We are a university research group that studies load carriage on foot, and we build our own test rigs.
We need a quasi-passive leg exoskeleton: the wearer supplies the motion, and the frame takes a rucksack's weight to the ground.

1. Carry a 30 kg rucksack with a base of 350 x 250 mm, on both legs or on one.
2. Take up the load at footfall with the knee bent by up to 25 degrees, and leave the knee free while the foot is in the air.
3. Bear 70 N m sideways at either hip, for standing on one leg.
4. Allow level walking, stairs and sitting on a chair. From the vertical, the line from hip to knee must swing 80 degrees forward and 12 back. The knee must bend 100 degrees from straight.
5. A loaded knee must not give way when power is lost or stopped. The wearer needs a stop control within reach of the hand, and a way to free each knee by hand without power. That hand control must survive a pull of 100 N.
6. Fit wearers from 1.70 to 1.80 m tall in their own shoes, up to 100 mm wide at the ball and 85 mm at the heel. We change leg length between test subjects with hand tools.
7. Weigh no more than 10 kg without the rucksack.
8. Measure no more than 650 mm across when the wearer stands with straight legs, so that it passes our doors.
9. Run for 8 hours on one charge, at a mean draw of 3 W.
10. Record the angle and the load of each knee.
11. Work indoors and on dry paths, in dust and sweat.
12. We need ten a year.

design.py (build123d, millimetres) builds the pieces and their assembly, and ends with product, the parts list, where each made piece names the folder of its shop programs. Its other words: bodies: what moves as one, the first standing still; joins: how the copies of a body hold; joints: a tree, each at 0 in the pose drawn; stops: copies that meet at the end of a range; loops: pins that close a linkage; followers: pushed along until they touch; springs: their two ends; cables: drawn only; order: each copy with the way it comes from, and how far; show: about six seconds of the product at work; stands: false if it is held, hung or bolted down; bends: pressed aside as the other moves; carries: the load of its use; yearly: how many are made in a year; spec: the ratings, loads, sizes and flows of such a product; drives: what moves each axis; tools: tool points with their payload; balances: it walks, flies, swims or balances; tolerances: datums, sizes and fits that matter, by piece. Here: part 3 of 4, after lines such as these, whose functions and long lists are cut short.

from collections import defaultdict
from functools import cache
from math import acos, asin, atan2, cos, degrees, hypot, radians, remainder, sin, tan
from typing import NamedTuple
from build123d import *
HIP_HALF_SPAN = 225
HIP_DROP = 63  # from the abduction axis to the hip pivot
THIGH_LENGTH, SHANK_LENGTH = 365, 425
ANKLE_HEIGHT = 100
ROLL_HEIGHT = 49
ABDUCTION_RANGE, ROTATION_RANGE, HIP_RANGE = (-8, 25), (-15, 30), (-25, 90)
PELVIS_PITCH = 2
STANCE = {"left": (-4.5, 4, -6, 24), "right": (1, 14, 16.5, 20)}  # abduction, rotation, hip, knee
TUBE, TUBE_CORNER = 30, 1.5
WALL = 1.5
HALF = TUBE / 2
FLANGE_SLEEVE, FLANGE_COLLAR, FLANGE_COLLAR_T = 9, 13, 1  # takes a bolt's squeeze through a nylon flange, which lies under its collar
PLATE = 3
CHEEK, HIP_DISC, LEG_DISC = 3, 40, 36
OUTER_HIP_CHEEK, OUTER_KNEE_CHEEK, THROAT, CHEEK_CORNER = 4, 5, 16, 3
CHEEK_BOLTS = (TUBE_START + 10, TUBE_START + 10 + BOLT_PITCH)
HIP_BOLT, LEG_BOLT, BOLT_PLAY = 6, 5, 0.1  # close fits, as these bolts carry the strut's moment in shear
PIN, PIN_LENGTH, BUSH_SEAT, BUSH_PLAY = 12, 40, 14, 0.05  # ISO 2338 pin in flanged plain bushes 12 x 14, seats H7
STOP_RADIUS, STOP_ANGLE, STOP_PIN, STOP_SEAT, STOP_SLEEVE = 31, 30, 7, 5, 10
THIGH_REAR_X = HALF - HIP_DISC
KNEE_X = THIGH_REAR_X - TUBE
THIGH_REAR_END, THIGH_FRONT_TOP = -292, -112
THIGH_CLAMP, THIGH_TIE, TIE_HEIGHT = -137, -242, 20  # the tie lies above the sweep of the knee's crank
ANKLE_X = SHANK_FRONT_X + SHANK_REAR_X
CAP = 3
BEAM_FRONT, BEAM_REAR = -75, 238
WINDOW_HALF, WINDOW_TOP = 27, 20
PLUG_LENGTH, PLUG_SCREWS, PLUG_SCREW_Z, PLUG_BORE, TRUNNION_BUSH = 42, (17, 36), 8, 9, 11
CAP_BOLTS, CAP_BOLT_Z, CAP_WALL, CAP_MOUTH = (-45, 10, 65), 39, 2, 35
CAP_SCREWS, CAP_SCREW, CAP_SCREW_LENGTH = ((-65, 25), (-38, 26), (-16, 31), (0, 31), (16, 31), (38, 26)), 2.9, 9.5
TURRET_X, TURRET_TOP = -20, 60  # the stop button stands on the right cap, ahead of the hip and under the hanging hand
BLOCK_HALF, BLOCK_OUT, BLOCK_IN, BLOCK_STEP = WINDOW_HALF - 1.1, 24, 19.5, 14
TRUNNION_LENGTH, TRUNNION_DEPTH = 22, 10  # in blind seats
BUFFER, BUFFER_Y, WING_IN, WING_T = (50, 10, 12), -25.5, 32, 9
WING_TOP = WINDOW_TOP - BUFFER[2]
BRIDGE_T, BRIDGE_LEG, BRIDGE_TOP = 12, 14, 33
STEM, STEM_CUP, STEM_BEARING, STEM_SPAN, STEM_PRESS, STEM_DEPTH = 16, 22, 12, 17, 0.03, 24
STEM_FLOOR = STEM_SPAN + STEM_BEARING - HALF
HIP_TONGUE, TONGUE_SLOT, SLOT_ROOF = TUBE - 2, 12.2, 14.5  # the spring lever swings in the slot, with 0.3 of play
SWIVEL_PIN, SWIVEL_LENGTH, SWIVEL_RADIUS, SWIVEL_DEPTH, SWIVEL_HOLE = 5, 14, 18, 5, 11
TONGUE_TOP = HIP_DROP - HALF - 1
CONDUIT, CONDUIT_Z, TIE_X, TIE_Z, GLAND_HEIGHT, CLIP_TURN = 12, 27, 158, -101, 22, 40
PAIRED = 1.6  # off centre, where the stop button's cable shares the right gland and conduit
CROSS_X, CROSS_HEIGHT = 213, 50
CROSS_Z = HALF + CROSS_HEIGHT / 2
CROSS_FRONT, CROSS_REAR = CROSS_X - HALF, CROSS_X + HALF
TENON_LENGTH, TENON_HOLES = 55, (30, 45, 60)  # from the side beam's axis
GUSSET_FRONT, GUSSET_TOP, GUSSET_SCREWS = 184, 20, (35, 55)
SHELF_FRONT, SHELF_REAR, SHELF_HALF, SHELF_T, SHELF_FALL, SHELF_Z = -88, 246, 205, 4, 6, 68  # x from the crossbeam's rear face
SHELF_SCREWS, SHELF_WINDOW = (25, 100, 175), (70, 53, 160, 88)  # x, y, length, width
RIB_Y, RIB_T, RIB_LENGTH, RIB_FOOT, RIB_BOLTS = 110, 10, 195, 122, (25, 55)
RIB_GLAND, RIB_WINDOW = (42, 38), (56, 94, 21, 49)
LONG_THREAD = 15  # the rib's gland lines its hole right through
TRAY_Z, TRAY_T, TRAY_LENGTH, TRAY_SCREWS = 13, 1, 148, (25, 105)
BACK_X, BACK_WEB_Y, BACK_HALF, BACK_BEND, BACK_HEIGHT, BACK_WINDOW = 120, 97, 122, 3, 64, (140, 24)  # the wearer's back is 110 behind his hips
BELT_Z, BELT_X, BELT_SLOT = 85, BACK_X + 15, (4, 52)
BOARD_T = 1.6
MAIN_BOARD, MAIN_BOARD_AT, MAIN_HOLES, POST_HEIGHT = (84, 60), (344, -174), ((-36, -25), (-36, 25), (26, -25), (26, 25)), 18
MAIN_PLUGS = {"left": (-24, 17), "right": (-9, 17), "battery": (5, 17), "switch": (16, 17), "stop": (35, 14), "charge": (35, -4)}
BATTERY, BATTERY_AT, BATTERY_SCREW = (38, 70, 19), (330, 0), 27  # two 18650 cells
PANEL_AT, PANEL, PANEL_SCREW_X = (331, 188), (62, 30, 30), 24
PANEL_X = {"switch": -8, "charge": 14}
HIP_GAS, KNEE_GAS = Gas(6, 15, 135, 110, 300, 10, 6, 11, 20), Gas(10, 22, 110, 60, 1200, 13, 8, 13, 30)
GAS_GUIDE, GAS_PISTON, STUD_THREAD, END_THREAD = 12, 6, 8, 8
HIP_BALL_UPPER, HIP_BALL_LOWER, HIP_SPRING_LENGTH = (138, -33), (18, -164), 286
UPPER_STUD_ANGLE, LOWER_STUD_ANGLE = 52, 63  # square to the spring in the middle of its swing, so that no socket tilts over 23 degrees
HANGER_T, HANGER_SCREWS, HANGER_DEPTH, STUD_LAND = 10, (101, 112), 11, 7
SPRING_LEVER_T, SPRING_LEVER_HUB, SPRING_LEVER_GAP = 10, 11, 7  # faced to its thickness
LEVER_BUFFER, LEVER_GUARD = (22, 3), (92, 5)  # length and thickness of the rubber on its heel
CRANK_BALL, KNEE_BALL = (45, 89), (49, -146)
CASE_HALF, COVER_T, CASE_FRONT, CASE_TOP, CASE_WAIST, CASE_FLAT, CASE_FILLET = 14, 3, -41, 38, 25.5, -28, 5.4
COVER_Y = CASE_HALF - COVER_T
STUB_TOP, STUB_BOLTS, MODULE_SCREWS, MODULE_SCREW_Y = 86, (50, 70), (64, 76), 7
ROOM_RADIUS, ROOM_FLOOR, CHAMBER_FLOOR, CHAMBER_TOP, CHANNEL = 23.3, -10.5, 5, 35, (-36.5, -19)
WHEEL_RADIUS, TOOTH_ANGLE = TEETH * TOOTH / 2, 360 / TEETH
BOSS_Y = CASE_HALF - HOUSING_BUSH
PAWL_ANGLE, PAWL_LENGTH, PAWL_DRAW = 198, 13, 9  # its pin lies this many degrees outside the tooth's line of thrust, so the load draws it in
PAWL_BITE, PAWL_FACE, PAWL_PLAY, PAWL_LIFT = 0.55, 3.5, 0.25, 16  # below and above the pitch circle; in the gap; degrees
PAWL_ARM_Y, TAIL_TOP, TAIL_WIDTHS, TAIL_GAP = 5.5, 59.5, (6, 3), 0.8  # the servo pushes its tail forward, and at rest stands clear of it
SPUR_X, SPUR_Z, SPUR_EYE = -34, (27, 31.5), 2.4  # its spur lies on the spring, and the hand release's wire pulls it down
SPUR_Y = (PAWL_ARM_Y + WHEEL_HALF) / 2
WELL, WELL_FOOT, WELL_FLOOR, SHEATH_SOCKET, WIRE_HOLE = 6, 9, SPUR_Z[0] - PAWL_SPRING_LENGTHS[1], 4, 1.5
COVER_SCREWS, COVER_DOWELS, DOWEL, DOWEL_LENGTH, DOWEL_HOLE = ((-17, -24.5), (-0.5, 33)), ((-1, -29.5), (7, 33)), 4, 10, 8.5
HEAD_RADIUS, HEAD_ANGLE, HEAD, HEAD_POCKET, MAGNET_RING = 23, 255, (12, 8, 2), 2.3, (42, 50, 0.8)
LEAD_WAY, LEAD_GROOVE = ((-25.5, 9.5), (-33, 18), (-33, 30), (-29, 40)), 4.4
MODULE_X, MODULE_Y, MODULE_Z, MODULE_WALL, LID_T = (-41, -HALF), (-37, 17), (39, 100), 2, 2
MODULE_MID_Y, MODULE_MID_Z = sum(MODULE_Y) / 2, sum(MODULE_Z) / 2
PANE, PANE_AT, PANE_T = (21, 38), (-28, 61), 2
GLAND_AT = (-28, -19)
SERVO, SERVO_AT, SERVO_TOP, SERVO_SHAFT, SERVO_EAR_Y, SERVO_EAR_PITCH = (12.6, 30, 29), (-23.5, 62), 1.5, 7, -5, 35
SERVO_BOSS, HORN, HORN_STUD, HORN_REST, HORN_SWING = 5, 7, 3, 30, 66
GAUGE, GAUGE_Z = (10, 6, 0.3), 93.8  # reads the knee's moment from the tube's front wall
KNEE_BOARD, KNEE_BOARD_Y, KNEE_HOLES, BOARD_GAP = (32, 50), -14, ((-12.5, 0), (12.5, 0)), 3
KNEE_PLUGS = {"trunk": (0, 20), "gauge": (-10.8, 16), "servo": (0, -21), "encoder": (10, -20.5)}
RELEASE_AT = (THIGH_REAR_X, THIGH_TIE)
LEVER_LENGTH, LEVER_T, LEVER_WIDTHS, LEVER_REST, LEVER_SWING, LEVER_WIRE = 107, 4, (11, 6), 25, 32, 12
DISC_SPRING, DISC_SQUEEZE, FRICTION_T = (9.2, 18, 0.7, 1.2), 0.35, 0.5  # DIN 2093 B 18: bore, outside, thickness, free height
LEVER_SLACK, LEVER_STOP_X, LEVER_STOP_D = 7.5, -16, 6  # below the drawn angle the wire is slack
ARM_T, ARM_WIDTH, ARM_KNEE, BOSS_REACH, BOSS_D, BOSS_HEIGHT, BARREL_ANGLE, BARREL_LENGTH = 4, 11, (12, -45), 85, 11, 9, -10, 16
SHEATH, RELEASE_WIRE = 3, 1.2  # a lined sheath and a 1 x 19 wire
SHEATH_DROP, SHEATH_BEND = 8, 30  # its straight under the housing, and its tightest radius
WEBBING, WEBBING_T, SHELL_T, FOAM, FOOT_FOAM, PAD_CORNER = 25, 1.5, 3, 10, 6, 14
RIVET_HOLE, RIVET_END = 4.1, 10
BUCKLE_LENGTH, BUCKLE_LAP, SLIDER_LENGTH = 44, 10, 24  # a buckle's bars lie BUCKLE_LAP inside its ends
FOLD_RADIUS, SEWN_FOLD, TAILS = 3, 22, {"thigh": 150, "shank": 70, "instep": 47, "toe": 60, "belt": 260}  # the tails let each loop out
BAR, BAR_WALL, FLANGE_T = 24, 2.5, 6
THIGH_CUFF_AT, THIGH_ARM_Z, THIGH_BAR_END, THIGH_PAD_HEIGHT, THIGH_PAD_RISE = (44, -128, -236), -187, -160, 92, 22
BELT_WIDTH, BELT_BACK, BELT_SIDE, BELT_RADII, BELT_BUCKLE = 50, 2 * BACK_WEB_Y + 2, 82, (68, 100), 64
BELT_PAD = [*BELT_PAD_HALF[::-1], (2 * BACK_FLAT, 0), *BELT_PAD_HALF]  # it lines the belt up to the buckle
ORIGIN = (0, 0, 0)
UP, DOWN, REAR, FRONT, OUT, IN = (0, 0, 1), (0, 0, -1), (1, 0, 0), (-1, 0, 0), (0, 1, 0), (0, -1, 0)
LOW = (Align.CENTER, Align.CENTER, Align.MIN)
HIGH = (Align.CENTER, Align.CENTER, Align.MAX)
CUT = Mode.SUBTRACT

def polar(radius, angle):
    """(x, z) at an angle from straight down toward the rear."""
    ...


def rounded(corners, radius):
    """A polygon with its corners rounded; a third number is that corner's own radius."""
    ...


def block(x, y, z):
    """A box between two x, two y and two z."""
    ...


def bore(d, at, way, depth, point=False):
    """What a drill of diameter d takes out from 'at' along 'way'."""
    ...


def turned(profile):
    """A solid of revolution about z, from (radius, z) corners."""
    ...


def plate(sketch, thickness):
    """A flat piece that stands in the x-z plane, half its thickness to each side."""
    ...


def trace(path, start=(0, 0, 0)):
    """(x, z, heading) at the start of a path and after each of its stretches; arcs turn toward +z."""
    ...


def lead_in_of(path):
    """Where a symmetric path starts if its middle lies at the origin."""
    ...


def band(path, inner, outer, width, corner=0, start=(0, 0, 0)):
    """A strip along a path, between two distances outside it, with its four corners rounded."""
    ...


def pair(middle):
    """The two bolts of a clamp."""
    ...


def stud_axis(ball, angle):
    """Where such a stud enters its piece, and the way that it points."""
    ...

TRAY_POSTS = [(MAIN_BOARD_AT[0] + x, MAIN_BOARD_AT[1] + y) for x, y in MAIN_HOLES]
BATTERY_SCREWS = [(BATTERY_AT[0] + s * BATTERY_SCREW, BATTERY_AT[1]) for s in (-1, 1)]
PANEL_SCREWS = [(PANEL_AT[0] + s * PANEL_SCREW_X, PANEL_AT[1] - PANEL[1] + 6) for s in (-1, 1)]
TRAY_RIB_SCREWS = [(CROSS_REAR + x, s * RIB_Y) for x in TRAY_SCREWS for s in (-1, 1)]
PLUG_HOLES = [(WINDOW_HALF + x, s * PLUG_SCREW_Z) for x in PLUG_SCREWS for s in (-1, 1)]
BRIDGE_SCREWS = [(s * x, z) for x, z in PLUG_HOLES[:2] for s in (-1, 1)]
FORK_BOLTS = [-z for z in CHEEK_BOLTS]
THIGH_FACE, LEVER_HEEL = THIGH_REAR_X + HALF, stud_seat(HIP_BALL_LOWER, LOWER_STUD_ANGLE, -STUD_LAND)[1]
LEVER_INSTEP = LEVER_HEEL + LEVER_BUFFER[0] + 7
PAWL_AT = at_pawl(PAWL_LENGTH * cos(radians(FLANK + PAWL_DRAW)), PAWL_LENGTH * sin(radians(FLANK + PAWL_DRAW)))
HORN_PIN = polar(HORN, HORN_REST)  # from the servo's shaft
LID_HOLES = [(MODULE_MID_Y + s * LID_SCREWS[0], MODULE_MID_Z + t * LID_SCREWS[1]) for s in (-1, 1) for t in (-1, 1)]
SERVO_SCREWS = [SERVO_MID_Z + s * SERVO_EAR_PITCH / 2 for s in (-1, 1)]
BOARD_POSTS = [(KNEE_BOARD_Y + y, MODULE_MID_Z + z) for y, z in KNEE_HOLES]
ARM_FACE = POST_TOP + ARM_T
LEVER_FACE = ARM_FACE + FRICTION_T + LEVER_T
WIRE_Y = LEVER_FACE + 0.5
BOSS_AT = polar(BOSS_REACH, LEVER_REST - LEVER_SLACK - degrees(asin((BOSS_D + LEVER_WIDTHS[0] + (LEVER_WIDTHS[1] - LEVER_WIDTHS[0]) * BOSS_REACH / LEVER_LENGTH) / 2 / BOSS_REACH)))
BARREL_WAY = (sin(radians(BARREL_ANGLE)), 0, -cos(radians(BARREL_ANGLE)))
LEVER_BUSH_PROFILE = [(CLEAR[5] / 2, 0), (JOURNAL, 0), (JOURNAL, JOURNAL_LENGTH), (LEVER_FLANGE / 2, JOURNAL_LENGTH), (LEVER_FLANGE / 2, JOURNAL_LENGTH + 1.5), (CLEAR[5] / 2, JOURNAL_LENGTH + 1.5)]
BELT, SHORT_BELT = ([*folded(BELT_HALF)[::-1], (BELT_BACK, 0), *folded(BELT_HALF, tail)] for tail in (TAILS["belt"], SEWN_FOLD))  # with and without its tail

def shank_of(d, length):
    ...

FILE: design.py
@cache
def make_disc_spring():
    """At its free height."""
    inside, outside, thick, high = DISC_SPRING
    return turned([(inside / 2, high - thick), (outside / 2, 0), (outside / 2, thick), (inside / 2, high)])


@cache
def make_tapping_screw(d, length):
    return turned([(0, -length), (0.2, -length), (d / 2, 0.8 * d - length), (d / 2, 0), (0.95 * d, 0), (0.95 * d, 0.48 * d), (0.64 * d, 0.83 * d), (0, 0.83 * d)])


@cache
def make_lock_nut(d):
    """ISO 10511."""
    across, body, high = {3: (5.5, 2.4, 4), 4: (7, 3.2, 5), 5: (8, 4.7, 6.2), 6: (10, 5.2, 7)}[d]
    with BuildPart() as part:
        with BuildSketch():
            RegularPolygon(across / 2, 6, major_radius=False)
        extrude(amount=body)
        with Locations((0, 0, body)):
            Cone(0.47 * across, 0.4 * across, high - body, align=LOW)
        Cylinder(d / 2, high, align=LOW, mode=CUT)
    return part.part


@cache
def make_ring(inside, outside, high):
    """A washer, a needle bearing, or the encoder's ring."""
    return turned([(inside / 2, 0), (outside / 2, 0), (outside / 2, high), (inside / 2, high)])


@cache
def make_dowel(d, length):
    """ISO 2338, or ISO 8734 where it is hardened."""
    return turned([(0, 0), (0.4 * d, 0), (d / 2, d / 10), (d / 2, length - d / 10), (0.4 * d, length), (0, length), ])


@cache
def make_rivet(grip):
    with BuildPart() as part:
        with BuildSketch(Plane.XZ):
            with BuildLine():
                RadiusArc((0, 2.4), (3.5, 0), 3.75)
                Polyline((3.5, 0), (2, 0), (2, -grip), (3.5, -grip))
                RadiusArc((3.5, -grip), (0, -grip - 2.4), 3.75)
                Line((0, -grip - 2.4), (0, 2.4))
            make_face()
        revolve(axis=Axis.Z)
    return part.part


@cache
def make_bush(d, flange, length):
    """Flanged plain bush: the flange stands on z = 0, the body goes down."""
    r = (d + BUSH_PLAY) / 2
    return turned([(r, -length), (d / 2 + 0.7, -length), (d / 2 + 1, 0.5 - length), (d / 2 + 1, 0), (flange / 2, 0), (flange / 2, 0.95), (r, 0.95)])


@cache
def make_tube_cap():
    with BuildPart() as part:
        with BuildSketch():
            RectangleRounded(TUBE, TUBE, TUBE_CORNER)
        extrude(amount=CAP)
        chamfer(part.faces().sort_by(Axis.Z)[-1].edges(), 1)
        with BuildSketch():
            RectangleRounded(TUBE - 2 * WALL, TUBE - 2 * WALL, 1)
            Rectangle(TUBE - 4 * WALL, TUBE - 4 * WALL, mode=CUT)
        extrude(amount=-5)
    return part.part

@cache
def make_ball_stud(gas):
    """The collar stands on z = 0."""
    neck, collar = 0.3 * gas.ball, gas.ball / 4
    with BuildPart() as part:
        add(turned([*shank_of(gas.thread, STUD_THREAD), (gas.thread / 2, 0), (neck + 1, 1), (neck + 1, collar), (neck, collar + 2), (neck, gas.reach), (0, gas.reach)]))
        with BuildSketch():
            RegularPolygon(0.55 * gas.ball, 6)
        extrude(amount=collar)
        with Locations((0, 0, gas.reach)):
            Sphere(gas.ball / 2)
    return part.part


def snap_ring_of(gas):
    """Radius, wire radius, and distance from the ball's centre."""
    return 0.52 * gas.ball, 0.045 * gas.ball, 0.19 * gas.ball


@cache
def make_ball_socket(gas):
    """The ball's centre is the origin, the mouth looks along +x, the spring screws in from -z."""
    ball, (ring, wire, out) = gas.ball, snap_ring_of(gas)
    with BuildPart() as part:
        Sphere(0.8 * ball)
        add(turned([(0, 0), (0.72 * ball, 0), (0.72 * ball, -0.9 * ball), (0.6 * ball, -gas.socket), (0, -gas.socket)]))
        add([block((0.3 * ball, ball), (-ball, ball), (-1.1 * ball, ball)), block((0.55 * ball, ball), (-ball, ball), (-gas.socket, 0))], mode=CUT)
        Sphere(ball / 2 + 0.05, rotation=(0, 90, 0), mode=CUT)
        add([bore(ball + 0.1, ORIGIN, REAR, ball), bore(gas.thread, (0, 0, -gas.socket), UP, END_THREAD + 0.5)], mode=CUT)
        add(bore(2 * (ring + wire), (out - wire, 0, 0), REAR, 2 * wire), mode=CUT)
    return part.part


@cache
def make_snap_ring(gas):
    ring, wire, out = snap_ring_of(gas)
    with BuildPart() as part:
        with Locations((out, 0, 0)):
            Torus(ring, wire, rotation=(0, 90, 0))
    return part.part


def threaded_end(gas):
    return [(0, END_THREAD - gas.socket), (gas.thread / 2, END_THREAD - gas.socket), (gas.thread / 2, -gas.socket)]


@cache
def make_gas_tube(gas):
    """Hangs from its ball's centre at the origin."""
    r, top, end, guide = gas.body / 2, -gas.socket, -gas.socket - gas.body_length, gas.rod / 2 + 0.03
    floor, roof = end + GAS_GUIDE, end + GAS_GUIDE + gas.stroke + GAS_PISTON
    return turned([*threaded_end(gas), (r - 1.5, top), (r, top - 1.5), (r, end + 1.5), (r - 1.5, end), (guide, end), (guide, floor), (r - 1.2, floor), (r - 1.2, roof), (0, roof)])


@cache
def make_gas_rod(gas, extended):
    """Hangs from its ball's centre at the origin; the piston is at its far end."""
    r, piston = gas.body / 2 - 1.25, gas.socket + gas.body_length - GAS_GUIDE - extended
    shoulder = [(gas.rod / 2, -gas.socket)] * (gas.rod > gas.thread)
    return turned([*threaded_end(gas), *shoulder, (gas.rod / 2, piston), (r, piston), (r, piston - GAS_PISTON), (0, piston - GAS_PISTON)])


@cache
def make_servo_case():
    """The shaft is along z at the origin, the top face at z = 0, the long side along x."""
    wide, deep, long = SERVO
    middle, ear = long / 2 - SERVO_SHAFT, SERVO_EAR_Y - SERVO_TOP
    with BuildPart() as part:
        with Locations((middle, 0, 0)):
            Box(long, wide, deep, align=HIGH)
            with Locations((0, 0, ear)):
                Box(SERVO_EAR_PITCH + 5, wide, 2, align=HIGH)
        add([bore(2.4, (middle + s * SERVO_EAR_PITCH / 2, 0, ear), DOWN, 2) for s in (-1, 1)], mode=CUT)
        add(bore(4.9, (0, 0, 0), DOWN, 8), mode=CUT)
    return part.part


@cache
def make_servo_horn():
    """Spline, arm along +x, and the steel stud that pushes the pawl's tail."""
    top = PAWL_ARM_Y - 0.5 - SERVO_TOP
    with BuildPart() as part:
        add(bore(4.8, (0, 0, -7.9), UP, 7.9 + top))
        with BuildSketch(Plane.XY.offset(top)):
            Circle(3.5)
            SlotCenterPoint((HORN / 2, 0), (HORN, 0), 5)
        extrude(amount=-2)
        add(bore(HORN_STUD, (HORN, 0, top), UP, HORN_STUD))
    return part.part


@cache
def make_read_head():
    with BuildPart() as part:
        with BuildSketch():
            RectangleRounded(*HEAD[:2], 1)
        extrude(amount=HEAD[2])
    return part.part


@cache
def make_strain_gauge():
    with BuildPart() as part:
        Box(*GAUGE, align=LOW)
    return part.part


@cache
def make_gland(thread=8):
    with BuildPart() as part:
        add(turned([(3.5, -thread), (6, -thread), (6, 5.5), (8.35, 5.5), (8.35, 16), (6, 22), (3.5, 22)]))
        with BuildSketch():
            RegularPolygon(7.5, 6, major_radius=False)
            Circle(3.5, mode=CUT)
        extrude(amount=3.5)
    return part.part


@cache
def make_cable_tie():
    """Round a tube and the conduit on it."""
    with BuildSketch() as sketch:
        for grow, mode in ((1.2, Mode.ADD), (0, CUT)):
            h, top = HALF + grow, CONDUIT_Z + CONDUIT / 2 + 0.3 + grow
            add(rounded([(-h, -h), (h, -h), (h, h + 1), (5.5 + grow / 2, top, 5 + grow), (-5.5 - grow / 2, top, 5 + grow), (-h, h + 1)], TUBE_CORNER + grow), mode=mode)
    return plate(sketch.sketch, 7.6)


CLIP_REACH = 13


@cache
def make_p_clip():
    """Its tab lies on z = 0 round the bolt; the eye is at +x, along y."""
    r = CONDUIT / 2 + 0.3
    with BuildPart() as part:
        add([block((-6, CLIP_REACH), (-6, 6), (0, 1)), bore(2 * r + 2, (CLIP_REACH, -6, r + 0.9), OUT, 12)])
        add([bore(2 * r, (CLIP_REACH, -6, r + 0.9), OUT, 12), bore(5.3, (0, 0, 0), UP, 1), block((0, 30), (-6, 6), (-1, 0))], mode=CUT)
    return part.part


def on_webbing(radius, length, width, high, clear):
    """The body of a buckle or slider, contoured to its cuff, with room under it for two layers of webbing."""
    path = [(radius, degrees(length / radius))] if radius else [(length, 0)]
    with BuildPart() as part:
        add(band(path, 0, high, width + 7, 3, lead_in_of(path)))
        for s0, s1 in clear:
            first = trace([(radius, degrees(s0 / radius)) if radius else (s0, 0)])[1]
            add(band([(radius, degrees((s1 - s0) / radius)) if radius else (s1 - s0, 0)], -1, 2 * FOLD_RADIUS, width + 0.6, start=first), mode=CUT)
    return part.part


def station(radius, s):
    x, z, heading = trace([(radius, degrees(s / radius)) if radius and s else (s, 0)])[1]
    return Pos(x, 0, z) * Rot(0, -heading, 0)


@cache
def make_buckle(radius, length=BUCKLE_LENGTH, width=WEBBING):
    """At each end the webbing goes in under a ladder, round a bar, and out again."""
    end, bar = length / 2, length / 2 - BUCKLE_LAP
    with BuildPart() as part:
        add(on_webbing(radius, length, width, 8, [(-end - 1, FOLD_RADIUS + 0.4 - bar), (bar - FOLD_RADIUS - 0.4, end + 1)]))
        with Locations(*[station(radius, s * at) for at in (bar, bar + 5.5) for s in (-1, 1)]):
            Box(2.6, width, 30, mode=CUT)
        add([bore(2 * (FOLD_RADIUS - WEBBING_T) - 0.1, (0, -width / 2 - 1, -FOLD_RADIUS), OUT, width + 2).moved(station(radius, s * bar)) for s in (-1, 1)])
        with Locations(*[Pos(0, s * (width / 2 + 9.5), 0) for s in (-1, 1)]):
            Cylinder(9, 30, mode=CUT)  # the fingers press here
    return part.part


@cache
def make_slider(radius):
    with BuildPart() as part:
        add(on_webbing(radius, SLIDER_LENGTH, WEBBING, 8, [(-SLIDER_LENGTH, SLIDER_LENGTH)]))
        with Locations(*[station(radius, s) for s in (-6.5, 0, 6.5)]):
            Box(3.4, WEBBING - 2, 30, mode=CUT)
    return part.part


@cache
def make_board_post():
    with BuildPart() as part:
        with BuildSketch():
            RegularPolygon(2.75, 6, major_radius=False)
            Circle(1.5, mode=CUT)
        extrude(amount=POST_HEIGHT)
    return part.part


@cache
def make_battery():
    with BuildPart() as part:
        Box(*BATTERY, align=LOW)
        fillet(part.edges().filter_by(Axis.Y), 9)
    return part.part


@cache
def make_rocker_switch():
    with BuildPart() as part:
        Box(21, 15, 2, align=LOW)
        Box(19, 12.7, 11, align=HIGH)
        Box(7.8, 4.8, 17.1, align=HIGH)
        with BuildSketch(Plane.XZ):
            Polygon((-8.3, 2), (8.3, 2), (8.3, 5.1), (-8.3, 3), align=None)
        extrude(amount=5, both=True)
    return part.part


@cache
def make_panel_nut(d):
    with BuildPart() as part:
        with BuildSketch():
            RegularPolygon(d / 2 + 1.5, 6, major_radius=False)
            Circle(d / 2, mode=CUT)
        extrude(amount=3)
    return part.part


@cache
def make_charge_socket():
    """For a 5.5 x 2.1 plug."""
    return turned([(0, -13), (3.25, -13), (3.25, -8), (4, -8), (4, 0), (5, 0), (5, 2), (2.85, 2), (2.85, -7), (1, -7), (1, 1), (0, 1)])


BARREL_THREAD = BOSS_D + 1


@cache
def make_barrel_adjuster():
    """The sheath sits in its head, which stands on z = 0."""
    wire, socket = WIRE_HOLE / 2, SHEATH / 2 + 0.1
    return turned([(wire, -BARREL_THREAD), (2.5, -BARREL_THREAD), (2.5, 0), (4.5, 0), (4.5, 4), (3.5, 5), (3.5, BARREL_LENGTH), (socket, BARREL_LENGTH), (socket, 5), (wire, 5)])


@cache
def make_stop_button():
    return turned([(0, -22), (7, -22), (7, -12), (8, -12), (8, 0), (10, 0), (10, 3), (6, 3), (6, 9), (12, 9), (12, 13), (7, 16), (0, 16.5)])


class Link:
    """A frame on one rigid body. On the left side y is mirrored, so one set of places serves both legs."""

    def __init__(self, body, frame, side=1):
        self.body, self.frame, self.side = body, frame, side

    def own(self, v):
        x, y, z = v
        return Vector(x, y * self.side, z)

    def at(self, origin, z=UP, x=None, body=None):
        x = x or (UP if abs(z[0]) > 0.9 else REAR)
        return Link(body or self.body, self.frame * Plane(self.own(origin), self.own(x), self.own(z)).location, self.side)

    def turn(self, axis, angle, body=None):
        """Turned as the right leg would be, about x, y or z."""
        turns = [angle * v * (1 if k == 1 else self.side) for k, v in enumerate(axis)]
        return Link(body or self.body, self.frame * Rot(*turns), self.side)

    def node(self, node):
        """The frame at (x, z, heading) of a path."""
        return self.at((node[0], 0, node[1])).turn(IN, node[2])

    def point(self, p=ORIGIN):
        return [round(v, 4) for v in (self.frame * Pos(self.own(p))).position]

    def way(self, v):
        return [round(c, 6) for c in ((self.frame * Pos(self.own(v))).position - self.frame.position).normalized()]

    def axis(self, v):
        """The axis about which turn() is right-handed."""
        return [c * self.side for c in self.way(v)]

    def way_point(self, p, heading=None):
        return [self.body, self.point(p), *([self.way(heading)] if heading else [])]


def to_next_tooth(angle):
    """From a knee angle to the nearest one at which the pawl lies in a gap, if the wheel's +x lies along the crank."""
    tooth = PAWL_ANGLE - TOOTH_ANGLE / 4 - degrees(0.9 * PAWL_PLAY / WHEEL_RADIUS)
    return remainder(tooth - degrees(atan2(CRANK_BALL[0], -CRANK_BALL[1])) - angle, TOOTH_ANGLE)


class Leg:
    def __init__(self, pelvis, hand):
        abduction, rotation, hip, knee = STANCE[hand]
        self.wheel_turn = min(range(0, 360, 60), key=lambda turn: abs(to_next_tooth(knee + turn)))  # on its hexagon; both knees stand latched
        knee += to_next_tooth(knee + self.wheel_turn)
        self.hand, self.angles = hand, (abduction, rotation, hip, knee)
        self.beam = Link("pelvis", pelvis, 1 if hand == "right" else -1).at((0, HIP_HALF_SPAN, 0))
        self.block = self.beam.turn(REAR, abduction, f"{hand} hip block")
        self.tongue = self.block.turn(DOWN, rotation, f"{hand} hip tongue").at((0, 0, -HIP_DROP))
        self.lever = self.tongue.turn(OUT, hip, f"{hand} spring lever")
        self.thigh = self.lever.at(ORIGIN, body=f"{hand} thigh")
        self.knee = self.thigh.at((KNEE_X, 0, -THIGH_LENGTH))
        self.shank = self.knee.turn(IN, knee, f"{hand} shank")
        self.crank = self.shank.at(ORIGIN, body=f"{hand} knee crank")
        self.ankle = self.shank.at((ANKLE_X, 0, -SHANK_LENGTH))
        self.dorsiflexion = degrees(atan2(self.ankle.way(REAR)[2], self.ankle.way(UP)[2]))  # both ankle axes turn until the foot is level
        self.heel = self.ankle.turn(OUT, self.dorsiflexion, f"{hand} ankle tongue")
        self.roll = -degrees(asin(self.heel.way(OUT)[2]))
        self.rocker = self.heel.at((0, 0, ROLL_HEIGHT - ANKLE_HEIGHT))
        self.foot = self.rocker.turn(REAR, self.roll, f"{hand} foot").at((0, 0, -ROLL_HEIGHT))


def stand():
    """The pelvis leans sideways and sinks until both treads lie on the floor."""
    lean = 0
    for _ in range(8):
        frame = Rot(0, PELVIS_PITCH, 0) * Rot(lean, 0, 0)
        left, right = (Vector(Leg(frame, hand).foot.point()) for hand in STANCE)
        lean += degrees((left.Z - right.Z) / (right.Y - left.Y))
    return Link("pelvis", Pos(0, 0, -left.Z) * frame)


PELVIS = stand()
LEGS = [Leg(PELVIS.frame, hand) for hand in STANCE]
WORN = {"holds_by": "load", "lifted": True}  # the wearer's leg holds, lifts and moves these axes
places, bodies = defaultdict(list), defaultdict(list)
joins, joints, stops, loops, followers, bends, springs, drives, cables, order = ([] for _ in range(10))
trunk_start, trunk_end = {}, {}  # each leg's four-core cable and the stop button's, before and after the conduit


def fit(piece, link):
    places[piece].append(link.frame)
    name = f"{piece}-{len(places[piece])}"
    bodies[link.body].append(name)
    return name


def put(steps, copies, link=None, way=UP, travel=40, **more):
    """One step of assembly: the copies come from 'way', as seen in that link."""
    copies = [copies] if isinstance(copies, str) else list(copies)
    steps.append({"put": copies, **({"from": link.way(way), "travel": travel} if link else {}), **more})
    return copies[0] if len(copies) == 1 else copies


def bring(steps, name, aside, link, way, travel):
    """Fits a group that was built aside."""
    steps += [{"group": name, "steps": aside}, {"put": [f"@{name}"], "from": link.way(way), "travel": travel}]


def join(copy, others, how):
    joins.extend([copy, other, how] for other in ([others] if isinstance(others, str) else others))
    return copy


def along(p, way, by):
    return tuple(a + b * by for a, b in zip(p, way))


def arc_end(radius, angle):
    return trace([(radius, angle)])[1] if angle else ORIGIN


def opposite(way):
    return along(ORIGIN, way, -1)


def screws(steps, piece, link, seats, way, length):
    """Screws whose heads bear at 'seats' and look along 'way'."""
    return put(steps, [fit(piece, link.at(p, way)) for p in seats], link, way, length + 3)


def bolts(steps, d, length, link, seats, way, grip, nylon=False):
    """Button screws through 'grip', with lock nuts behind; where the grip ends in a nylon flange, each nut bears on a sleeve through it."""
    screws(steps, f"Screw M{d}x{length}", link, seats, way, length)
    if nylon:
        screws(steps, "Flange sleeve", link, [along(p, way, FLANGE_T - grip) for p in seats], opposite(way), length / 2)
        grip += FLANGE_COLLAR_T
    screws(steps, f"Lock nut M{d}", link, [along(p, way, -grip) for p in seats], opposite(way), length - grip + 2)


def rivet(steps, link, seat, way, grip, washer=False):
    """A rivet whose head bears at 'seat'; on webbing a washer lies under it."""
    if washer:
        put(steps, fit("Washer M4", link.at(seat, way)), link, way, 4)
        seat, grip = along(seat, way, 0.8), grip + 0.8
    put(steps, fit(f"Rivet 4x{grip:g}", link.at(seat, way)), link, way, grip + 4)


def hinge(name, on, link, axis, limits, now=0, **more):
    joints.append({"name": name, "type": "hinge", "on": on, "moves": link.body, "at": link.point(), "axis": link.axis(axis), **({"range": [round(v - now, 2) for v in limits]} if limits else {}), **more})
    return joints[-1]


def legs_apart(hand, *still):
    """While one axis of a hip runs through its range, the other leg stands aside and the other two stay still."""
    other = next(h for h in STANCE if h != hand)
    return {f"{other} abduction": 15, f"{other} rotation": 0, f"{other} hip": 0, **{f"{hand} {axis}": 0 for axis in still}}


def stop_on(joint, low, high=None):
    stops.extend({"joint": joint["name"], "at": at, "between": list(between)} for at, between in zip(joint["range"], (low, high or low)))


def cable(d, *points, finish="black rubber"):
    cables.append({"d": d, "finish": finish, "through": list(points)})


def sleeved(steps, link, centres, way=None, piece="Strut sleeve"):
    """Crush sleeves through those points of a tube's axis. Both legs take the same tubes, whose wider holes face their own +y."""
    way = way or (0, link.side, 0)
    put(steps, [fit(piece, link.at(along(p, way, WALL - HALF), way)) for p in centres], link, way, TUBE)


def ball_stud(steps, piece, gas, link, at, way):
    """Gives the link at its ball's centre, with z along the stud."""
    screws(steps, piece, link, [at], way, STUD_THREAD)
    return link.at(along(at, way, gas.reach), way)


def buckle_up(piece, seat, straps):
    """A buckle with its two straps, built aside: the first runs through its ladder, the second is sewn on."""
    steps = []
    buckle = put(steps, fit(piece, seat))
    webbing = [put(steps, fit(*strap), in_place="threaded") for strap in straps]
    join(webbing[1], buckle, "sew")
    return steps, webbing


def rivet_straps(steps, straps, anchor_t):
    """Rivets each strap's first end to the wall inside it."""
    for _, link in straps:
        rivet(steps, link, (RIVET_END, 0, -WEBBING_T), DOWN, WEBBING_T + anchor_t, washer=True)


def build_pelvis():
    p = PELVIS
    put(order, fit("Crossbeam", p.at((CROSS_X, 0, CROSS_Z), IN, REAR)))
    for leg in LEGS:
        corner = leg.beam.at((CROSS_X, 0, CROSS_Z))
        put(order, fit("Corner block", Link("pelvis", corner.frame * Rot(0, 0, 90 - 90 * corner.side))), corner, OUT, TENON_LENGTH + 5)
        bolts(order, 5, 40, corner, [(-HALF, -y, 0) for y in TENON_HOLES[::2]], FRONT, TUBE)
    rib_bolts = [(CROSS_FRONT, s * RIB_Y, z) for z in RIB_BOLTS for s in (-1, 1)]
    sleeved(order, p, [along(b, REAR, HALF) for b in rib_bolts], FRONT, "Crush sleeve")
    back_plate = put(order, fit("Back plate", p), p, FRONT, 20)
    ribs = [p.at((CROSS_REAR, s * RIB_Y, 0)) for s in (-1, 1)]
    put(order, [fit("Shelf rib", rib) for rib in ribs], p, REAR, 20)
    screws(order, "Screw M6x45", p, [along(b, FRONT, PLATE) for b in rib_bolts], FRONT, 45)
    for leg in LEGS:
        screws(order, "Long gland", leg.beam, [(CROSS_REAR + RIB_GLAND[0], RIB_Y + RIB_T / 2 - HIP_HALF_SPAN, RIB_GLAND[1])], OUT, LONG_THREAD)

    tray, under, board_z = [], TRAY_Z - TRAY_T, TRAY_Z + POST_HEIGHT
    put(tray, fit("Tray", p.at((0, 0, under))))
    put(tray, [fit("Board post", p.at((x, y, TRAY_Z))) for x, y in TRAY_POSTS], p, UP, 10)
    screws(tray, "Screw M3x8", p, [(x, y, under) for x, y in TRAY_POSTS], DOWN, 8)
    put(tray, fit("Main board", p.at((*MAIN_BOARD_AT, board_z))), p, UP, 10)
    screws(tray, "Screw M3x8", p, [(x, y, board_z + BOARD_T) for x, y in TRAY_POSTS], UP, 8)
    put(tray, fit("Battery", p.at((*BATTERY_AT, TRAY_Z))), p, UP, 10)
    put(tray, fit("Battery holder", p.at((*BATTERY_AT, TRAY_Z))), p, UP, 25)
    panel = p.at((*PANEL_AT, TRAY_Z))
    face = put(tray, fit("Switch panel", panel), p, UP, 10)
    bolts(tray, 3, 10, p, [(x, y, under) for x, y in BATTERY_SCREWS + PANEL_SCREWS], DOWN, TRAY_T + 3)
    on_panel = {name: panel.at((x, 0, PANEL[2] / 2 + 1), OUT) for name, x in PANEL_X.items()}
    join(put(tray, fit("Main switch", on_panel["switch"]), p, OUT, 25), face, "snap")
    put(tray, fit("Charge socket", on_panel["charge"]), p, OUT, 25)
    put(tray, fit("Socket nut", on_panel["charge"].at((0, 0, -2), DOWN)), p, IN, 22)
    bring(order, "tray", tray, p, DOWN, 60)
    screws(order, "Screw M4x8", p, [(x, y, under) for x, y in TRAY_RIB_SCREWS], DOWN, 8)
    shelf = p.at((CROSS_REAR, 0, SHELF_Z)).turn(OUT, SHELF_FALL)
    put(order, fit("Shelf", shelf), p, (0.3, 0, 1), 120)
    screws(order, "Countersunk screw M4x10", shelf, [(x, s * RIB_Y, SHELF_T) for x in SHELF_SCREWS for s in (-1, 1)], UP, 10)

    loop, back = (p.at((x, 0, BELT_Z), FRONT, OUT) for x in (BELT_X, BACK_X))
    belt = put(order, fit("Waist belt", loop.node(lead_in_of(SHORT_BELT))), in_place="threaded")
    join(put(order, fit("Belt buckle", loop.node((0, sum(BELT_RADII) + BELT_SIDE, 180))), along=belt), belt, "sew")
    join(put(order, fit("Lumbar pad", back.node(lead_in_of(BELT_PAD))), p, UP, 80), [back_plate, belt], "glue")

    def plug(name, heading=UP):
        return p.way_point((MAIN_BOARD_AT[0] + MAIN_PLUGS[name][0], MAIN_BOARD_AT[1] + MAIN_PLUGS[name][1], board_z + BOARD_T + 5), heading)

    window = CROSS_REAR + sum(RIB_WINDOW[:2]) / 2, sum(RIB_WINDOW[2:]) / 2
    gland_x, gland_z = CROSS_REAR + RIB_GLAND[0], RIB_GLAND[1]
    for name, s, dx, aside in (("left", -1, -9, 0), ("right", 1, -4, -PAIRED), ("stop", 1, 1, PAIRED)):
        trunk_start[name] = [
            plug(name), p.way_point((window[0] + dx, -RIB_Y - 12, window[1] + 4), OUT), p.way_point((window[0] + dx, -RIB_Y + 14, window[1] + 4), OUT),
            p.way_point((window[0] - 20, -RIB_Y + 32, gland_z), FRONT) if s < 0 else p.way_point((gland_x + 12 + dx, 0, gland_z + 4), OUT),
            p.way_point((gland_x + aside, s * (RIB_Y - RIB_T / 2 - 8), gland_z), (0, s, 0)),
        ]
    cable(3, plug("battery"), p.way_point((window[0] + 10, -RIB_Y - 12, window[1] - 5), OUT), p.way_point((window[0] + 10, -RIB_Y + 14, window[1] - 5), OUT),
          p.way_point((BATTERY_AT[0], -BATTERY[1] / 2 - 10, TRAY_Z + 9), OUT), p.way_point((BATTERY_AT[0], -BATTERY[1] / 2, TRAY_Z + 9), OUT))
    for name, dx, reach in (("switch", 6, 17), ("charge", 11, 13)):
        cable(3, plug(name), p.way_point((window[0] + dx, -RIB_Y - 12, window[1] + 6), OUT), p.way_point((window[0] + dx, 0, window[1] + 6), OUT), p.way_point((window[0] + dx, RIB_Y + 10, window[1] + 3), OUT),
              panel.way_point((PANEL_X[name], -reach, PANEL[2] / 2 + 1), OUT))


def build_hip(leg):
    """The hip block on its tongue, with the spring lever in the tongue's slot."""
    k, t, hand, steps, head, arm = leg.block, leg.tongue, leg.hand, [], [], []
    block_ = put(steps, fit("Hip block", Link(k.body, k.frame * Rot(0, 0, 90 - 90 * k.side))))
    for z, way in ((-HALF, DOWN), (STEM_SPAN - HALF, UP)):
        join(put(steps, fit("Stem bearing", k.at((0, 0, z))), k, way, STEM_BEARING + 6), block_, "press")
    for way in (REAR, FRONT):
        join(put(steps, fit("Trunnion", k.at(along(ORIGIN, way, BLOCK_HALF - TRUNNION_DEPTH), way)), k, way, 15), block_, "press")
    buffer = join(put(steps, fit("Hip buffer", k.at((0, BUFFER_Y, WING_TOP))), k, UP, 20), block_, "glue")
    put(steps, fit("Stem washer", k.at((0, 0, STEM_FLOOR))), k, UP, 12)
    tongue = put(head, fit("Hip tongue", t))
    swivel_pin = join(put(head, fit("Swivel pin", t.at((SWIVEL_RADIUS, 0, TONGUE_TOP + SWIVEL_DEPTH - SWIVEL_LENGTH))), t, UP, 12), tongue, "press")
    put(head, fit("Stem washer", t.at((0, 0, TONGUE_TOP))), t, UP, 8)
    bring(steps, f"{hand} hip tongue", head, t, DOWN, 10)
    join(put(steps, fit("Hip stem", t.at((0, 0, HIP_DROP))), t, UP, 66), tongue, "press")
    screws(steps, "Screw M5x16", t, [(0, 0, SLOT_ROOF)], DOWN, 50)
    lever = put(arm, fit("Spring lever", leg.lever))
    for way in (IN, OUT):
        join(put(arm, fit("Cheek bush", leg.lever.at(along(ORIGIN, way, SPRING_LEVER_T / 2), way)), t, way, 6), lever, "press")
    heel = join(put(arm, fit("Lever buffer", leg.lever.at((THIGH_FACE + LEVER_BUFFER[1], 0, LEVER_HEEL + 1 + LEVER_BUFFER[0] / 2), FRONT)), leg.lever, FRONT, 10), lever, "glue")
    join(put(arm, fit("Lever guard", leg.lever.at((THIGH_FACE + SPRING_LEVER_GAP, 0, LEVER_INSTEP + 1 + LEVER_GUARD[0] / 2), FRONT)), leg.lever, FRONT, 10), lever, "glue")
    lower = ball_stud(arm, "Ball stud", HIP_GAS, leg.lever, *stud_axis(HIP_BALL_LOWER, LOWER_STUD_ANGLE))
    bring(steps, f"{hand} spring lever", arm, t, DOWN, 50)
    join(put(steps, fit("Pivot pin", t.at((0, -PIN_LENGTH / 2, 0), OUT)), t, OUT, 38), tongue, "press")
    bring(order, f"{hand} hip block", steps, leg.beam, FRONT, 20)
    stop_on(hinge(f"{hand} rotation", k.body, t, DOWN, ROTATION_RANGE, leg.angles[1], after=legs_apart(hand, "abduction", "hip"), **WORN), (swivel_pin, block_))
    return block_, buffer, tongue, heel, lower


def build_side_beam(leg):
    """Rear tube, hip, front tube, and the plates that tie them."""
    b, hand, rear, front = leg.beam, leg.hand, [], []
    backward, forward = b.at(ORIGIN, REAR, UP), b.at(ORIGIN, FRONT, UP)
    for steps, piece, tube in ((rear, "Rear beam tube", backward), (front, "Front beam tube", forward)):
        body = put(steps, fit(piece, tube))
        if steps is rear:
            sleeved(steps, tube, [(0, 0, pair(CROSS_X)[1])])
            put(steps, fit("Tube liner", tube.at((0, 0, CROSS_X))), tube, UP, 45)
            sleeved(steps, tube, [(0, 0, pair(CROSS_X)[0])])
            sleeved(steps, b, [(x, 0, 0) for x in HANGER_SCREWS], UP)
            put(steps, fit("Spring hanger", b), b, DOWN, 10)
            screws(steps, "Screw M5x40", b, [(x, 0, HALF) for x in HANGER_SCREWS], UP, 40)
            upper = ball_stud(steps, "Ball stud", HIP_GAS, b, *stud_axis(HIP_BALL_UPPER, UPPER_STUD_ANGLE))
        else:
            join(put(steps, fit("Tube cap", tube.at((0, 0, -BEAM_FRONT))), tube, UP, 10), body, "press")
        plug = put(steps, fit("Trunnion plug", tube.at((0, 0, WINDOW_HALF))), tube, DOWN, PLUG_LENGTH + 2)
        join(put(steps, fit("Trunnion bush", tube.at((0, 0, WINDOW_HALF), DOWN)), tube, DOWN, 15), plug, "press")
    bring(order, f"{hand} rear beam", rear, b, DOWN, 20)
    screws(order, "Screw M8x45", b, [(CROSS_X, 0, -HALF)], DOWN, 45)
    put(order, fit("Gusset", b.at((0, HALF + PLATE / 2, 0))), b, OUT, 10)
    screws(order, "Screw M5x10", b, [(CROSS_X, HALF + PLATE, z) for z in GUSSET_SCREWS], OUT, 10)
    bolts(order, 5, 40, b, [(x, HALF + PLATE, 0) for x in pair(CROSS_X)], OUT, TUBE + PLATE)

    block_, buffer, tongue, heel, lower = build_hip(leg)
    bring(order, f"{hand} front beam", front, b, FRONT, 20)
    plates, holes = [], [(s * x, z) for x, z in PLUG_HOLES for s in (-1, 1)]
    for way in (IN, OUT):
        plates.append(put(order, fit("Side plate", b.at(along(ORIGIN, way, HALF + PLATE / 2))), b, way, 20))
        screws(order, "Screw M5x12", b, [along((x, 0, z), way, HALF + PLATE) for x, z in holes if way is OUT or (x, z) not in BRIDGE_SCREWS], way, 12)
    if hand == "right":
        cap, turret = [], b.at((TURRET_X, 0, TURRET_TOP))
        put(cap, fit("Stop cap", b))
        put(cap, fit("Stop button", turret), b, UP, 25)
        put(cap, fit("Panel nut", turret.at((0, 0, -CAP_WALL), DOWN)), b, DOWN, 40)
        bring(order, "stop cap", cap, b, UP, 30)
    else:
        put(order, fit("Beam cap", b), b, UP, 30)
    screws(order, "Cap screw", b, [(x, HALF + PLATE, z) for x, z in CAP_SCREWS], OUT, CAP_SCREW_LENGTH)
    bolts(order, 4, 45, b, [(x, HALF + PLATE, CAP_BOLT_Z) for x in CAP_BOLTS], OUT, TUBE + 2 * PLATE)
    bridge = put(order, fit("Buffer bridge", b.at((0, -HALF - PLATE - BRIDGE_T / 2, 0))), b, IN, 20)
    screws(order, "Screw M5x25", b, [(x, -HALF - PLATE - BRIDGE_T, z) for x, z in BRIDGE_SCREWS], IN, 25)
    bends.append([buffer, bridge])
    join(put(order, fit("Cable tie", b.at((TIE_X, 0, 0), UP, OUT)), in_place="tied"), f"Rear beam tube-{len(places['Rear beam tube'])}", "tie")
    stop_on(hinge(f"{hand} abduction", "pelvis", leg.block, REAR, ABDUCTION_RANGE, leg.angles[0], after=legs_apart(hand, "rotation", "hip"), **WORN), (block_, plates[0]), (block_, plates[1]))
    return tongue, heel, (upper, lower)


def build_fork(name, sides, disc, bolt, link, outboard, between, encoder=False):
    """Two cheeks with their stop, bolted to a tube; 'sides' gives piece, thickness and bush, inner first. In 'link' the tube lies at +x, below the pivot."""
    (x, z), inboard, inner, outer, cheeks = polar(STOP_RADIUS, STOP_ANGLE), opposite(outboard), [], [], []
    for steps, way, (piece, thickness, bush) in zip((inner, outer), (inboard, outboard), sides):
        cheeks.append(put(steps, fit(piece, link.at(along(ORIGIN, way, HALF + thickness / 2)))))
        join(put(steps, fit(bush, link.at(along(ORIGIN, way, HALF), opposite(way))), link, opposite(way), 8), cheeks[-1], "press")
    if encoder:
        join(put(inner, fit("Encoder ring", link.at((0, -HALF, 0), OUT)), link, OUT, 5), cheeks[0], "glue")
    put(inner, fit("Stop pin", link.at((x, 0, z), outboard)), link, outboard, 8)
    sleeve = put(inner, fit("Stop sleeve", link.at((x, 0, z), outboard)), link, outboard, 35)
    bring(order, f"{name} inner cheek", inner, link, inboard, 42)
    bring(order, f"{name} core", between, link, outboard, 45)
    bring(order, f"{name} outer cheek", outer, link, outboard, 15)
    bolts(order, bolt, 45, link, [along((disc - HALF, 0, -z), outboard, HALF + thickness) for z in CHEEK_BOLTS], outboard, CHEEK + TUBE + thickness)
    return sleeve


def clamp_plates(link, x, z, piece="Clamp plate"):
    for way in (IN, OUT):
        put(order, fit(piece, link.at(along((x, 0, z), way, HALF + PLATE / 2))), link, way, 10)

def build_clutch(leg):
    """The knee housing with its ratchet, and the thigh's front tube."""
    k, c, hand, steps = leg.knee, leg.crank, leg.hand, []
    housing = put(steps, fit(f"Knee housing {hand}", k))
    for dowel in put(steps, [fit("Knee dowel", k.at((x, CASE_HALF - DOWEL_LENGTH - 0.2, z), OUT)) for x, z in COVER_DOWELS], k, OUT, 12):
        join(dowel, housing, "press")
    join(put(steps, fit("Pawl pin", k.at((PAWL_AT[0], -CASE_HALF, PAWL_AT[1]), OUT)), k, OUT, 30), housing, "press")
    join(put(steps, fit("Housing bush", k.at((0, -BOSS_Y, 0), OUT)), k, OUT, 30), housing, "press")
    join(put(steps, fit("Encoder head", k.turn(IN, HEAD_ANGLE).at((0, HEAD_POCKET - CASE_HALF, -HEAD_RADIUS), IN)), k, IN, 6), housing, "glue")
    hub = c.at(ORIGIN, OUT, (CRANK_BALL[0], 0, CRANK_BALL[1]))
    put(steps, fit("Clutch shaft", hub), c, OUT, 35)
    wheel = put(steps, fit("Ratchet wheel", hub.turn(DOWN, leg.wheel_turn)), c, OUT, 42)
    latch = k.at(ORIGIN, body=f"{hand} pawl")
    pawl = put(steps, fit(f"Pawl {hand}", latch), k, OUT, 26)
    spring = put(steps, fit("Pawl spring", k.at((SPUR_X, SPUR_Y, WELL_FLOOR))), k, OUT, 10)
    lid = []
    cover = put(lid, fit(f"Knee cover {hand}", k))
    join(put(lid, fit("Housing bush", k.at((0, BOSS_Y, 0), IN)), k, IN, 12), cover, "press")
    bring(steps, f"{hand} knee cover", lid, k, OUT, 22)
    screws(steps, "Countersunk screw M3x8", k, [(x, CASE_HALF, z) for x, z in COVER_SCREWS], OUT, 8)

    tube = []
    body = put(tube, fit("Thigh front tube", k))
    sleeved(tube, k, [(0, 0, z + THIGH_LENGTH) for z in (*pair(THIGH_CLAMP), THIGH_TIE)])
    join(put(tube, fit("Tube cap", k.at((0, 0, THIGH_LENGTH + THIGH_FRONT_TOP))), k, UP, 10), body, "press")
    bring(steps, f"{hand} thigh front tube", tube, k, UP, 60)
    bring(order, f"{hand} knee", steps, k, FRONT, 40)
    stops.append({"joint": hinge(f"{hand} pawl", k.body, latch.at((PAWL_AT[0], 0, PAWL_AT[1])), IN, (0, PAWL_LIFT))["name"], "at": 0, "between": [pawl, wheel]})
    springs.append({"copy": spring, "from": k.way_point((SPUR_X, SPUR_Y, WELL_FLOOR)), "to": latch.way_point((SPUR_X, SPUR_Y, SPUR_Z[0]))})
    return housing, body, pawl, wheel


def build_module(leg, housing, tube, pawl, wheel):
    """The case over the pawl's tail, with servo, gauge and board. Its chin covers the inner cheek."""
    k, hand = leg.knee, leg.hand
    # Before the module goes on, the release wire is dropped through spur, spring and housing until its nipple lies on the spur
    join(put(order, fit("Knee gasket", k.at((sum(CHANNEL) / 2, (CHAMBER_FLOOR + COVER_Y) / 2, CASE_TOP))), k, UP, 25), housing, "glue")
    case = put(order, fit(f"Module case {hand}", k), k, UP, 25)
    screws(order, "Screw M4x12", k, [(-HALF - MODULE_WALL, MODULE_SCREW_Y, z) for z in MODULE_SCREWS], FRONT, 12)
    bolts(order, 5, 40, k, [(0, HALF, z) for z in STUB_BOLTS], OUT, TUBE)
    join(put(order, fit("Strain gauge", k.at((-HALF, 0, GAUGE_Z), FRONT, OUT)), k, FRONT, 30), tube, "glue")
    screws(order, "Conduit gland", k, [(*GLAND_AT, MODULE_Z[1])], UP, 8)
    put(order, fit("Gland nut", k.at((*GLAND_AT, MODULE_Z[1] - MODULE_WALL), DOWN)), path=[[8 * v for v in k.way(DOWN)], [30 * v for v in k.way(FRONT)]])
    servo = k.at((SERVO_AT[0], SERVO_TOP, SERVO_AT[1]), OUT, UP)
    horn = k.at((SERVO_AT[0], SERVO_TOP, SERVO_AT[1]), body=f"{hand} servo horn")
    arm = (HORN_PIN[0], 0, HORN_PIN[1])
    motor = put(order, [fit("Servo case", servo), fit("Servo horn", horn.at(ORIGIN, OUT, arm))], path=[[2.7 * v for v in k.way(IN)], [30 * v for v in k.way(FRONT)]])
    screws(order, "Tapping screw 2.2x6.5", k, [(SERVO_AT[0], SERVO_EAR_Y - 2, z) for z in SERVO_SCREWS], IN, 6.5)
    cap, seat = [], MODULE_X[0] + BOARD_GAP
    put(cap, fit(f"Module lid {hand}", k))
    pcb = k.at((seat, KNEE_BOARD_Y, MODULE_MID_Z), REAR, (0, k.side, 0))
    put(cap, fit("Knee board", pcb), k, REAR, 8)
    screws(cap, "Tapping screw 2.2x6.5", k, [(seat + BOARD_T, y, z) for y, z in BOARD_POSTS], REAR, 6.5)
    bring(order, f"{hand} module lid", cap, k, FRONT, 15)
    screws(order, "Tapping screw 2.2x6.5", k, [(MODULE_X[0] - LID_T, y, z) for y, z in LID_HOLES], FRONT, 6.5)
    for y, way in zip(MODULE_Y, (IN, OUT)):
        join(put(order, fit("Lamp pane", k.at(along((PANE_AT[0], y, PANE_AT[1]), way, PANE_T / 2))), k, way, 6), case, "glue")  # on clear tape, to be peeled for the servo's lower screw

    hinge(f"{hand} release servo", k.body, horn, OUT, (0, HORN_SWING))
    followers.append({"joint": f"{hand} pawl", "between": [pawl, motor[1], wheel], "toward": -1})
    # The spring asks 0.1 N m. At stall the servo draws the pawl from under 22 N m, so it cannot drop a knee that leans on its gas spring.
    drives.append({"joint": f"{hand} release servo", "by": motor, "rated": 0.3, "peak": 0.9, "speed": 670})

    def plug(name, aside=0):
        return k.way_point((seat + BOARD_T + 3, KNEE_BOARD_Y + k.side * KNEE_PLUGS[name][0] + aside, MODULE_MID_Z + KNEE_PLUGS[name][1]))

    trunk_end[hand] = [k.way_point((*GLAND_AT, MODULE_Z[1]), DOWN), k.way_point((*GLAND_AT, MODULE_Z[1] - 6)), plug("trunk")]
    for aside, colour in ((-1.25, "brown"), (0, "red"), (1.25, "orange")):
        cable(1, k.way_point((SERVO_AT[0], SERVO_TOP - SERVO[1] + 6 + aside, SERVO_AT[1] - SERVO_SHAFT), DOWN), plug("servo", aside), finish=f"{colour} plastic")
    groove = [(x, 1.1 - CASE_HALF, z) for x, z in LEAD_WAY]
    cable(1.6, *map(k.way_point, groove[:-1]), k.way_point(groove[-1], UP), plug("encoder"))
    cable(1.6, k.way_point((-HALF - GAUGE[2], -GAUGE[0] / 2 + 1, GAUGE_Z), FRONT), k.way_point((-22, -4 if k.side < 0 else -8, GAUGE_Z - 3)), plug("gauge"))


def gas_spring(name, gas, socket, top, bottom, extended):
    """Hangs rod down between the balls at the origins of two links, whose z lies along the studs."""
    line = Vector(top.point()) - Vector(bottom.point())
    mouth, steps = line.cross(Vector(top.way(DOWN)).cross(line)), []
    upper = Link(f"{name} tube", Plane(top.point(), mouth, line).location)
    lower = Link(f"{name} rod", Plane(bottom.point(), mouth, -line).location)
    kind = name.split(maxsplit=1)[1].capitalize()
    unit = put(steps, [fit(f"{kind} tube", upper), fit(f"{kind} rod", lower)])
    for end in (upper, lower):
        put(steps, fit(socket[0], end), end, UP, END_THREAD + 2)
    bring(order, name, steps, upper, FRONT, gas.ball + 2)
    for end in (upper, lower):
        put(order, fit(socket[1], end), in_place="opened")
    joints.append({"name": f"{name} ball", "type": "ball", "on": top.body, "moves": upper.body, "at": top.point(), "axis": upper.way(FRONT)})
    joints.append({"name": f"{name} stroke", "type": "slide", "on": upper.body, "moves": lower.body, "at": bottom.point(), "axis": upper.way(DOWN), "range": [round(extended - v - line.length, 2) for v in (gas.stroke, 0)]})
    loops.append({"between": [lower.body, bottom.body], "at": bottom.point(), "type": "ball"})
    return unit


def spring_run_out(leg, upper):
    """The hip angle at which the spring reaches its full length, with abduction and rotation as drawn."""
    x, y, z = (leg.tongue.frame.inverse() * upper.frame).position
    a, b = hypot(x, z), hypot(*HIP_BALL_LOWER)
    return degrees(acos((a**2 + b**2 + y**2 - HIP_SPRING_LENGTH**2) / (2 * a * b)) - atan2(x, -z) + atan2(HIP_BALL_LOWER[0], -HIP_BALL_LOWER[1]))


def build_thigh(leg, tongue, heel, balls):
    t, hand, tube = leg.thigh, leg.hand, []
    rear_tube = put(tube, fit("Thigh rear tube", t.at((THIGH_REAR_X, 0, 0))))
    sleeved(tube, t, [(THIGH_REAR_X, 0, z) for z in FORK_BOLTS], piece="Hip sleeve")
    sleeved(tube, t, [(THIGH_REAR_X, 0, z) for z in (*pair(THIGH_CLAMP), *pair(THIGH_ARM_Z), THIGH_TIE)])
    sides = ("Hip cheek", CHEEK, "Cheek bush"), ("Outer hip cheek", OUTER_HIP_CHEEK, "Outer hip bush")
    sleeve = build_fork(f"{hand} hip", sides, HIP_DISC, HIP_BOLT, t.turn(UP, 180), IN, tube)
    # The hip's 115 degrees on its one pin are listed in two stretches: the first with the spring lever, the second after the thigh has left it
    clear, run_out = legs_apart(hand, "abduction", "rotation"), spring_run_out(leg, balls[0])
    sprung = hinge(f"{hand} hip", leg.tongue.body, leg.lever, OUT, (HIP_RANGE[0], run_out), leg.angles[2], after=clear, **WORN)
    free = hinge(f"{hand} hip past its spring", leg.lever.body, t, OUT, (0, HIP_RANGE[1] - run_out), after={**clear, sprung["name"]: sprung["range"][1]}, **WORN)
    stop_on(free, (rear_tube, heel), (sleeve, tongue))

    knee = build_clutch(leg)
    face, grip, (upper, lower) = HALF + PLATE, TUBE + 2 * PLATE, pair(THIGH_CLAMP)
    clamp_plates(t, THIGH_REAR_X - HALF, THIGH_CLAMP)
    bolts(order, 5, 45, t, [(KNEE_X, face, upper), (THIGH_REAR_X, face, upper), (THIGH_REAR_X, face, lower)], OUT, grip)
    put(order, fit("P-clip", conduit_clip(t)), t, OUT, 10)
    bolts(order, 5, 45, t, [(KNEE_X, face + 1, lower)], OUT, grip + 1)
    join(put(order, fit("Cable tie", t.at((THIGH_REAR_X, 0, TIE_Z), OUT)), in_place="tied"), rear_tube, "tie")
    clamp_plates(t, THIGH_REAR_X - HALF, THIGH_TIE, "Tie plate")
    put(order, [fit("Release post", t.at((x, 0, THIGH_TIE), OUT)) for x in (THIGH_REAR_X, KNEE_X)], t, OUT, 10)
    screws(order, "Screw M5x45", t, [(x, -face, THIGH_TIE) for x in (THIGH_REAR_X, KNEE_X)], IN, 45)
    stop_on(sprung, (sleeve, tongue), gas_spring(f"{hand} hip spring", HIP_GAS, ("Ball socket", "Snap ring"), *balls, HIP_SPRING_LENGTH))
    return knee


def conduit_clip(thigh):
    return thigh.at((KNEE_X, HALF + PLATE, pair(THIGH_CLAMP)[1]), OUT).turn(UP, 180 + CLIP_TURN)


def build_release(leg):
    """The lever that frees the knee by hand, and stays up: for sitting, or for walking home without power."""
    k, hand, post = leg.knee, leg.hand, leg.thigh.at((RELEASE_AT[0], 0, RELEASE_AT[1]))
    arm = put(order, fit(f"Release arm {hand}", post), post, OUT, 8)
    screws(order, "Screw M5x12", post, [(-TUBE, ARM_FACE, 0)], OUT, 12)
    lever, stack = post.at((0, LEVER_FACE - LEVER_T / 2, 0)).turn(IN, LEVER_REST, f"{hand} release lever"), []
    put(stack, fit("Lever bush", post.at((0, ARM_FACE, 0), OUT)))
    disc = put(stack, fit("Disc spring", post.at((0, LEVER_FACE, 0), OUT)), post, IN, 8)
    handle = put(stack, fit("Release lever", lever), post, IN, 8)
    put(stack, fit("Friction washer", post.at((0, ARM_FACE, 0), OUT)), post, IN, 4)
    bring(order, f"{hand} release lever", stack, post, OUT, 12)
    screws(order, "Screw M5x20", post, [(0, ARM_FACE + LEVER_BUSH_PROFILE[-1][1], 0)], OUT, 20)
    barrel = post.at(along((BOSS_AT[0], WIRE_Y, BOSS_AT[1]), BARREL_WAY, BOSS_D / 2 + 2), BARREL_WAY)
    screws(order, "Barrel adjuster", barrel, [ORIGIN], UP, BARREL_THREAD)
    # The wire pulls 3.6 mm, and the pawl's spring draws it back. While the servo works, the spur slides down the wire and the lever stays down.
    stop_on(hinge(f"{hand} hand release", post.body, lever, IN, (-LEVER_SLACK, LEVER_SWING), holds_by=[disc, handle]), (handle, arm))
    # The sheath hangs in one plane, in a wide bend from the barrel and a tighter one up into the housing
    x, y, z = along((RELEASE_AT[0] - KNEE_X + BOSS_AT[0], WIRE_Y, RELEASE_AT[1] + THIGH_LENGTH + BOSS_AT[1]), BARREL_WAY, BOSS_D / 2 + 2 + BARREL_LENGTH)
    sling, wide = k.at((SPUR_X, SPUR_Y, -SHEATH_DROP - SHEATH_BEND), UP, (SPUR_X - x, SPUR_Y - y, 0)), z + SHEATH_DROP + SHEATH_BEND
    nodes = [(0.35 * wide - hypot(x - SPUR_X, y - SPUR_Y), 0.3 * wide, -45), *trace([(SHEATH_BEND, 45)] * 2, (-SHEATH_BEND, 0, 0))]
    sheath = [
        barrel.way_point((0, 0, 5), UP), barrel.way_point((0, 0, BARREL_LENGTH), UP),
        *[sling.node(node).way_point(ORIGIN, REAR) for node in nodes], k.way_point((SPUR_X, SPUR_Y, SHEATH_SOCKET), UP),
    ]
    cable(SHEATH, *sheath)
    cable(RELEASE_WIRE, lever.way_point((0, LEVER_T / 2, -LEVER_WIRE)), barrel.way_point((0, 0, -BARREL_THREAD), UP), *sheath, k.way_point((SPUR_X, SPUR_Y, SPUR_Z[1]), UP), finish="stainless steel")
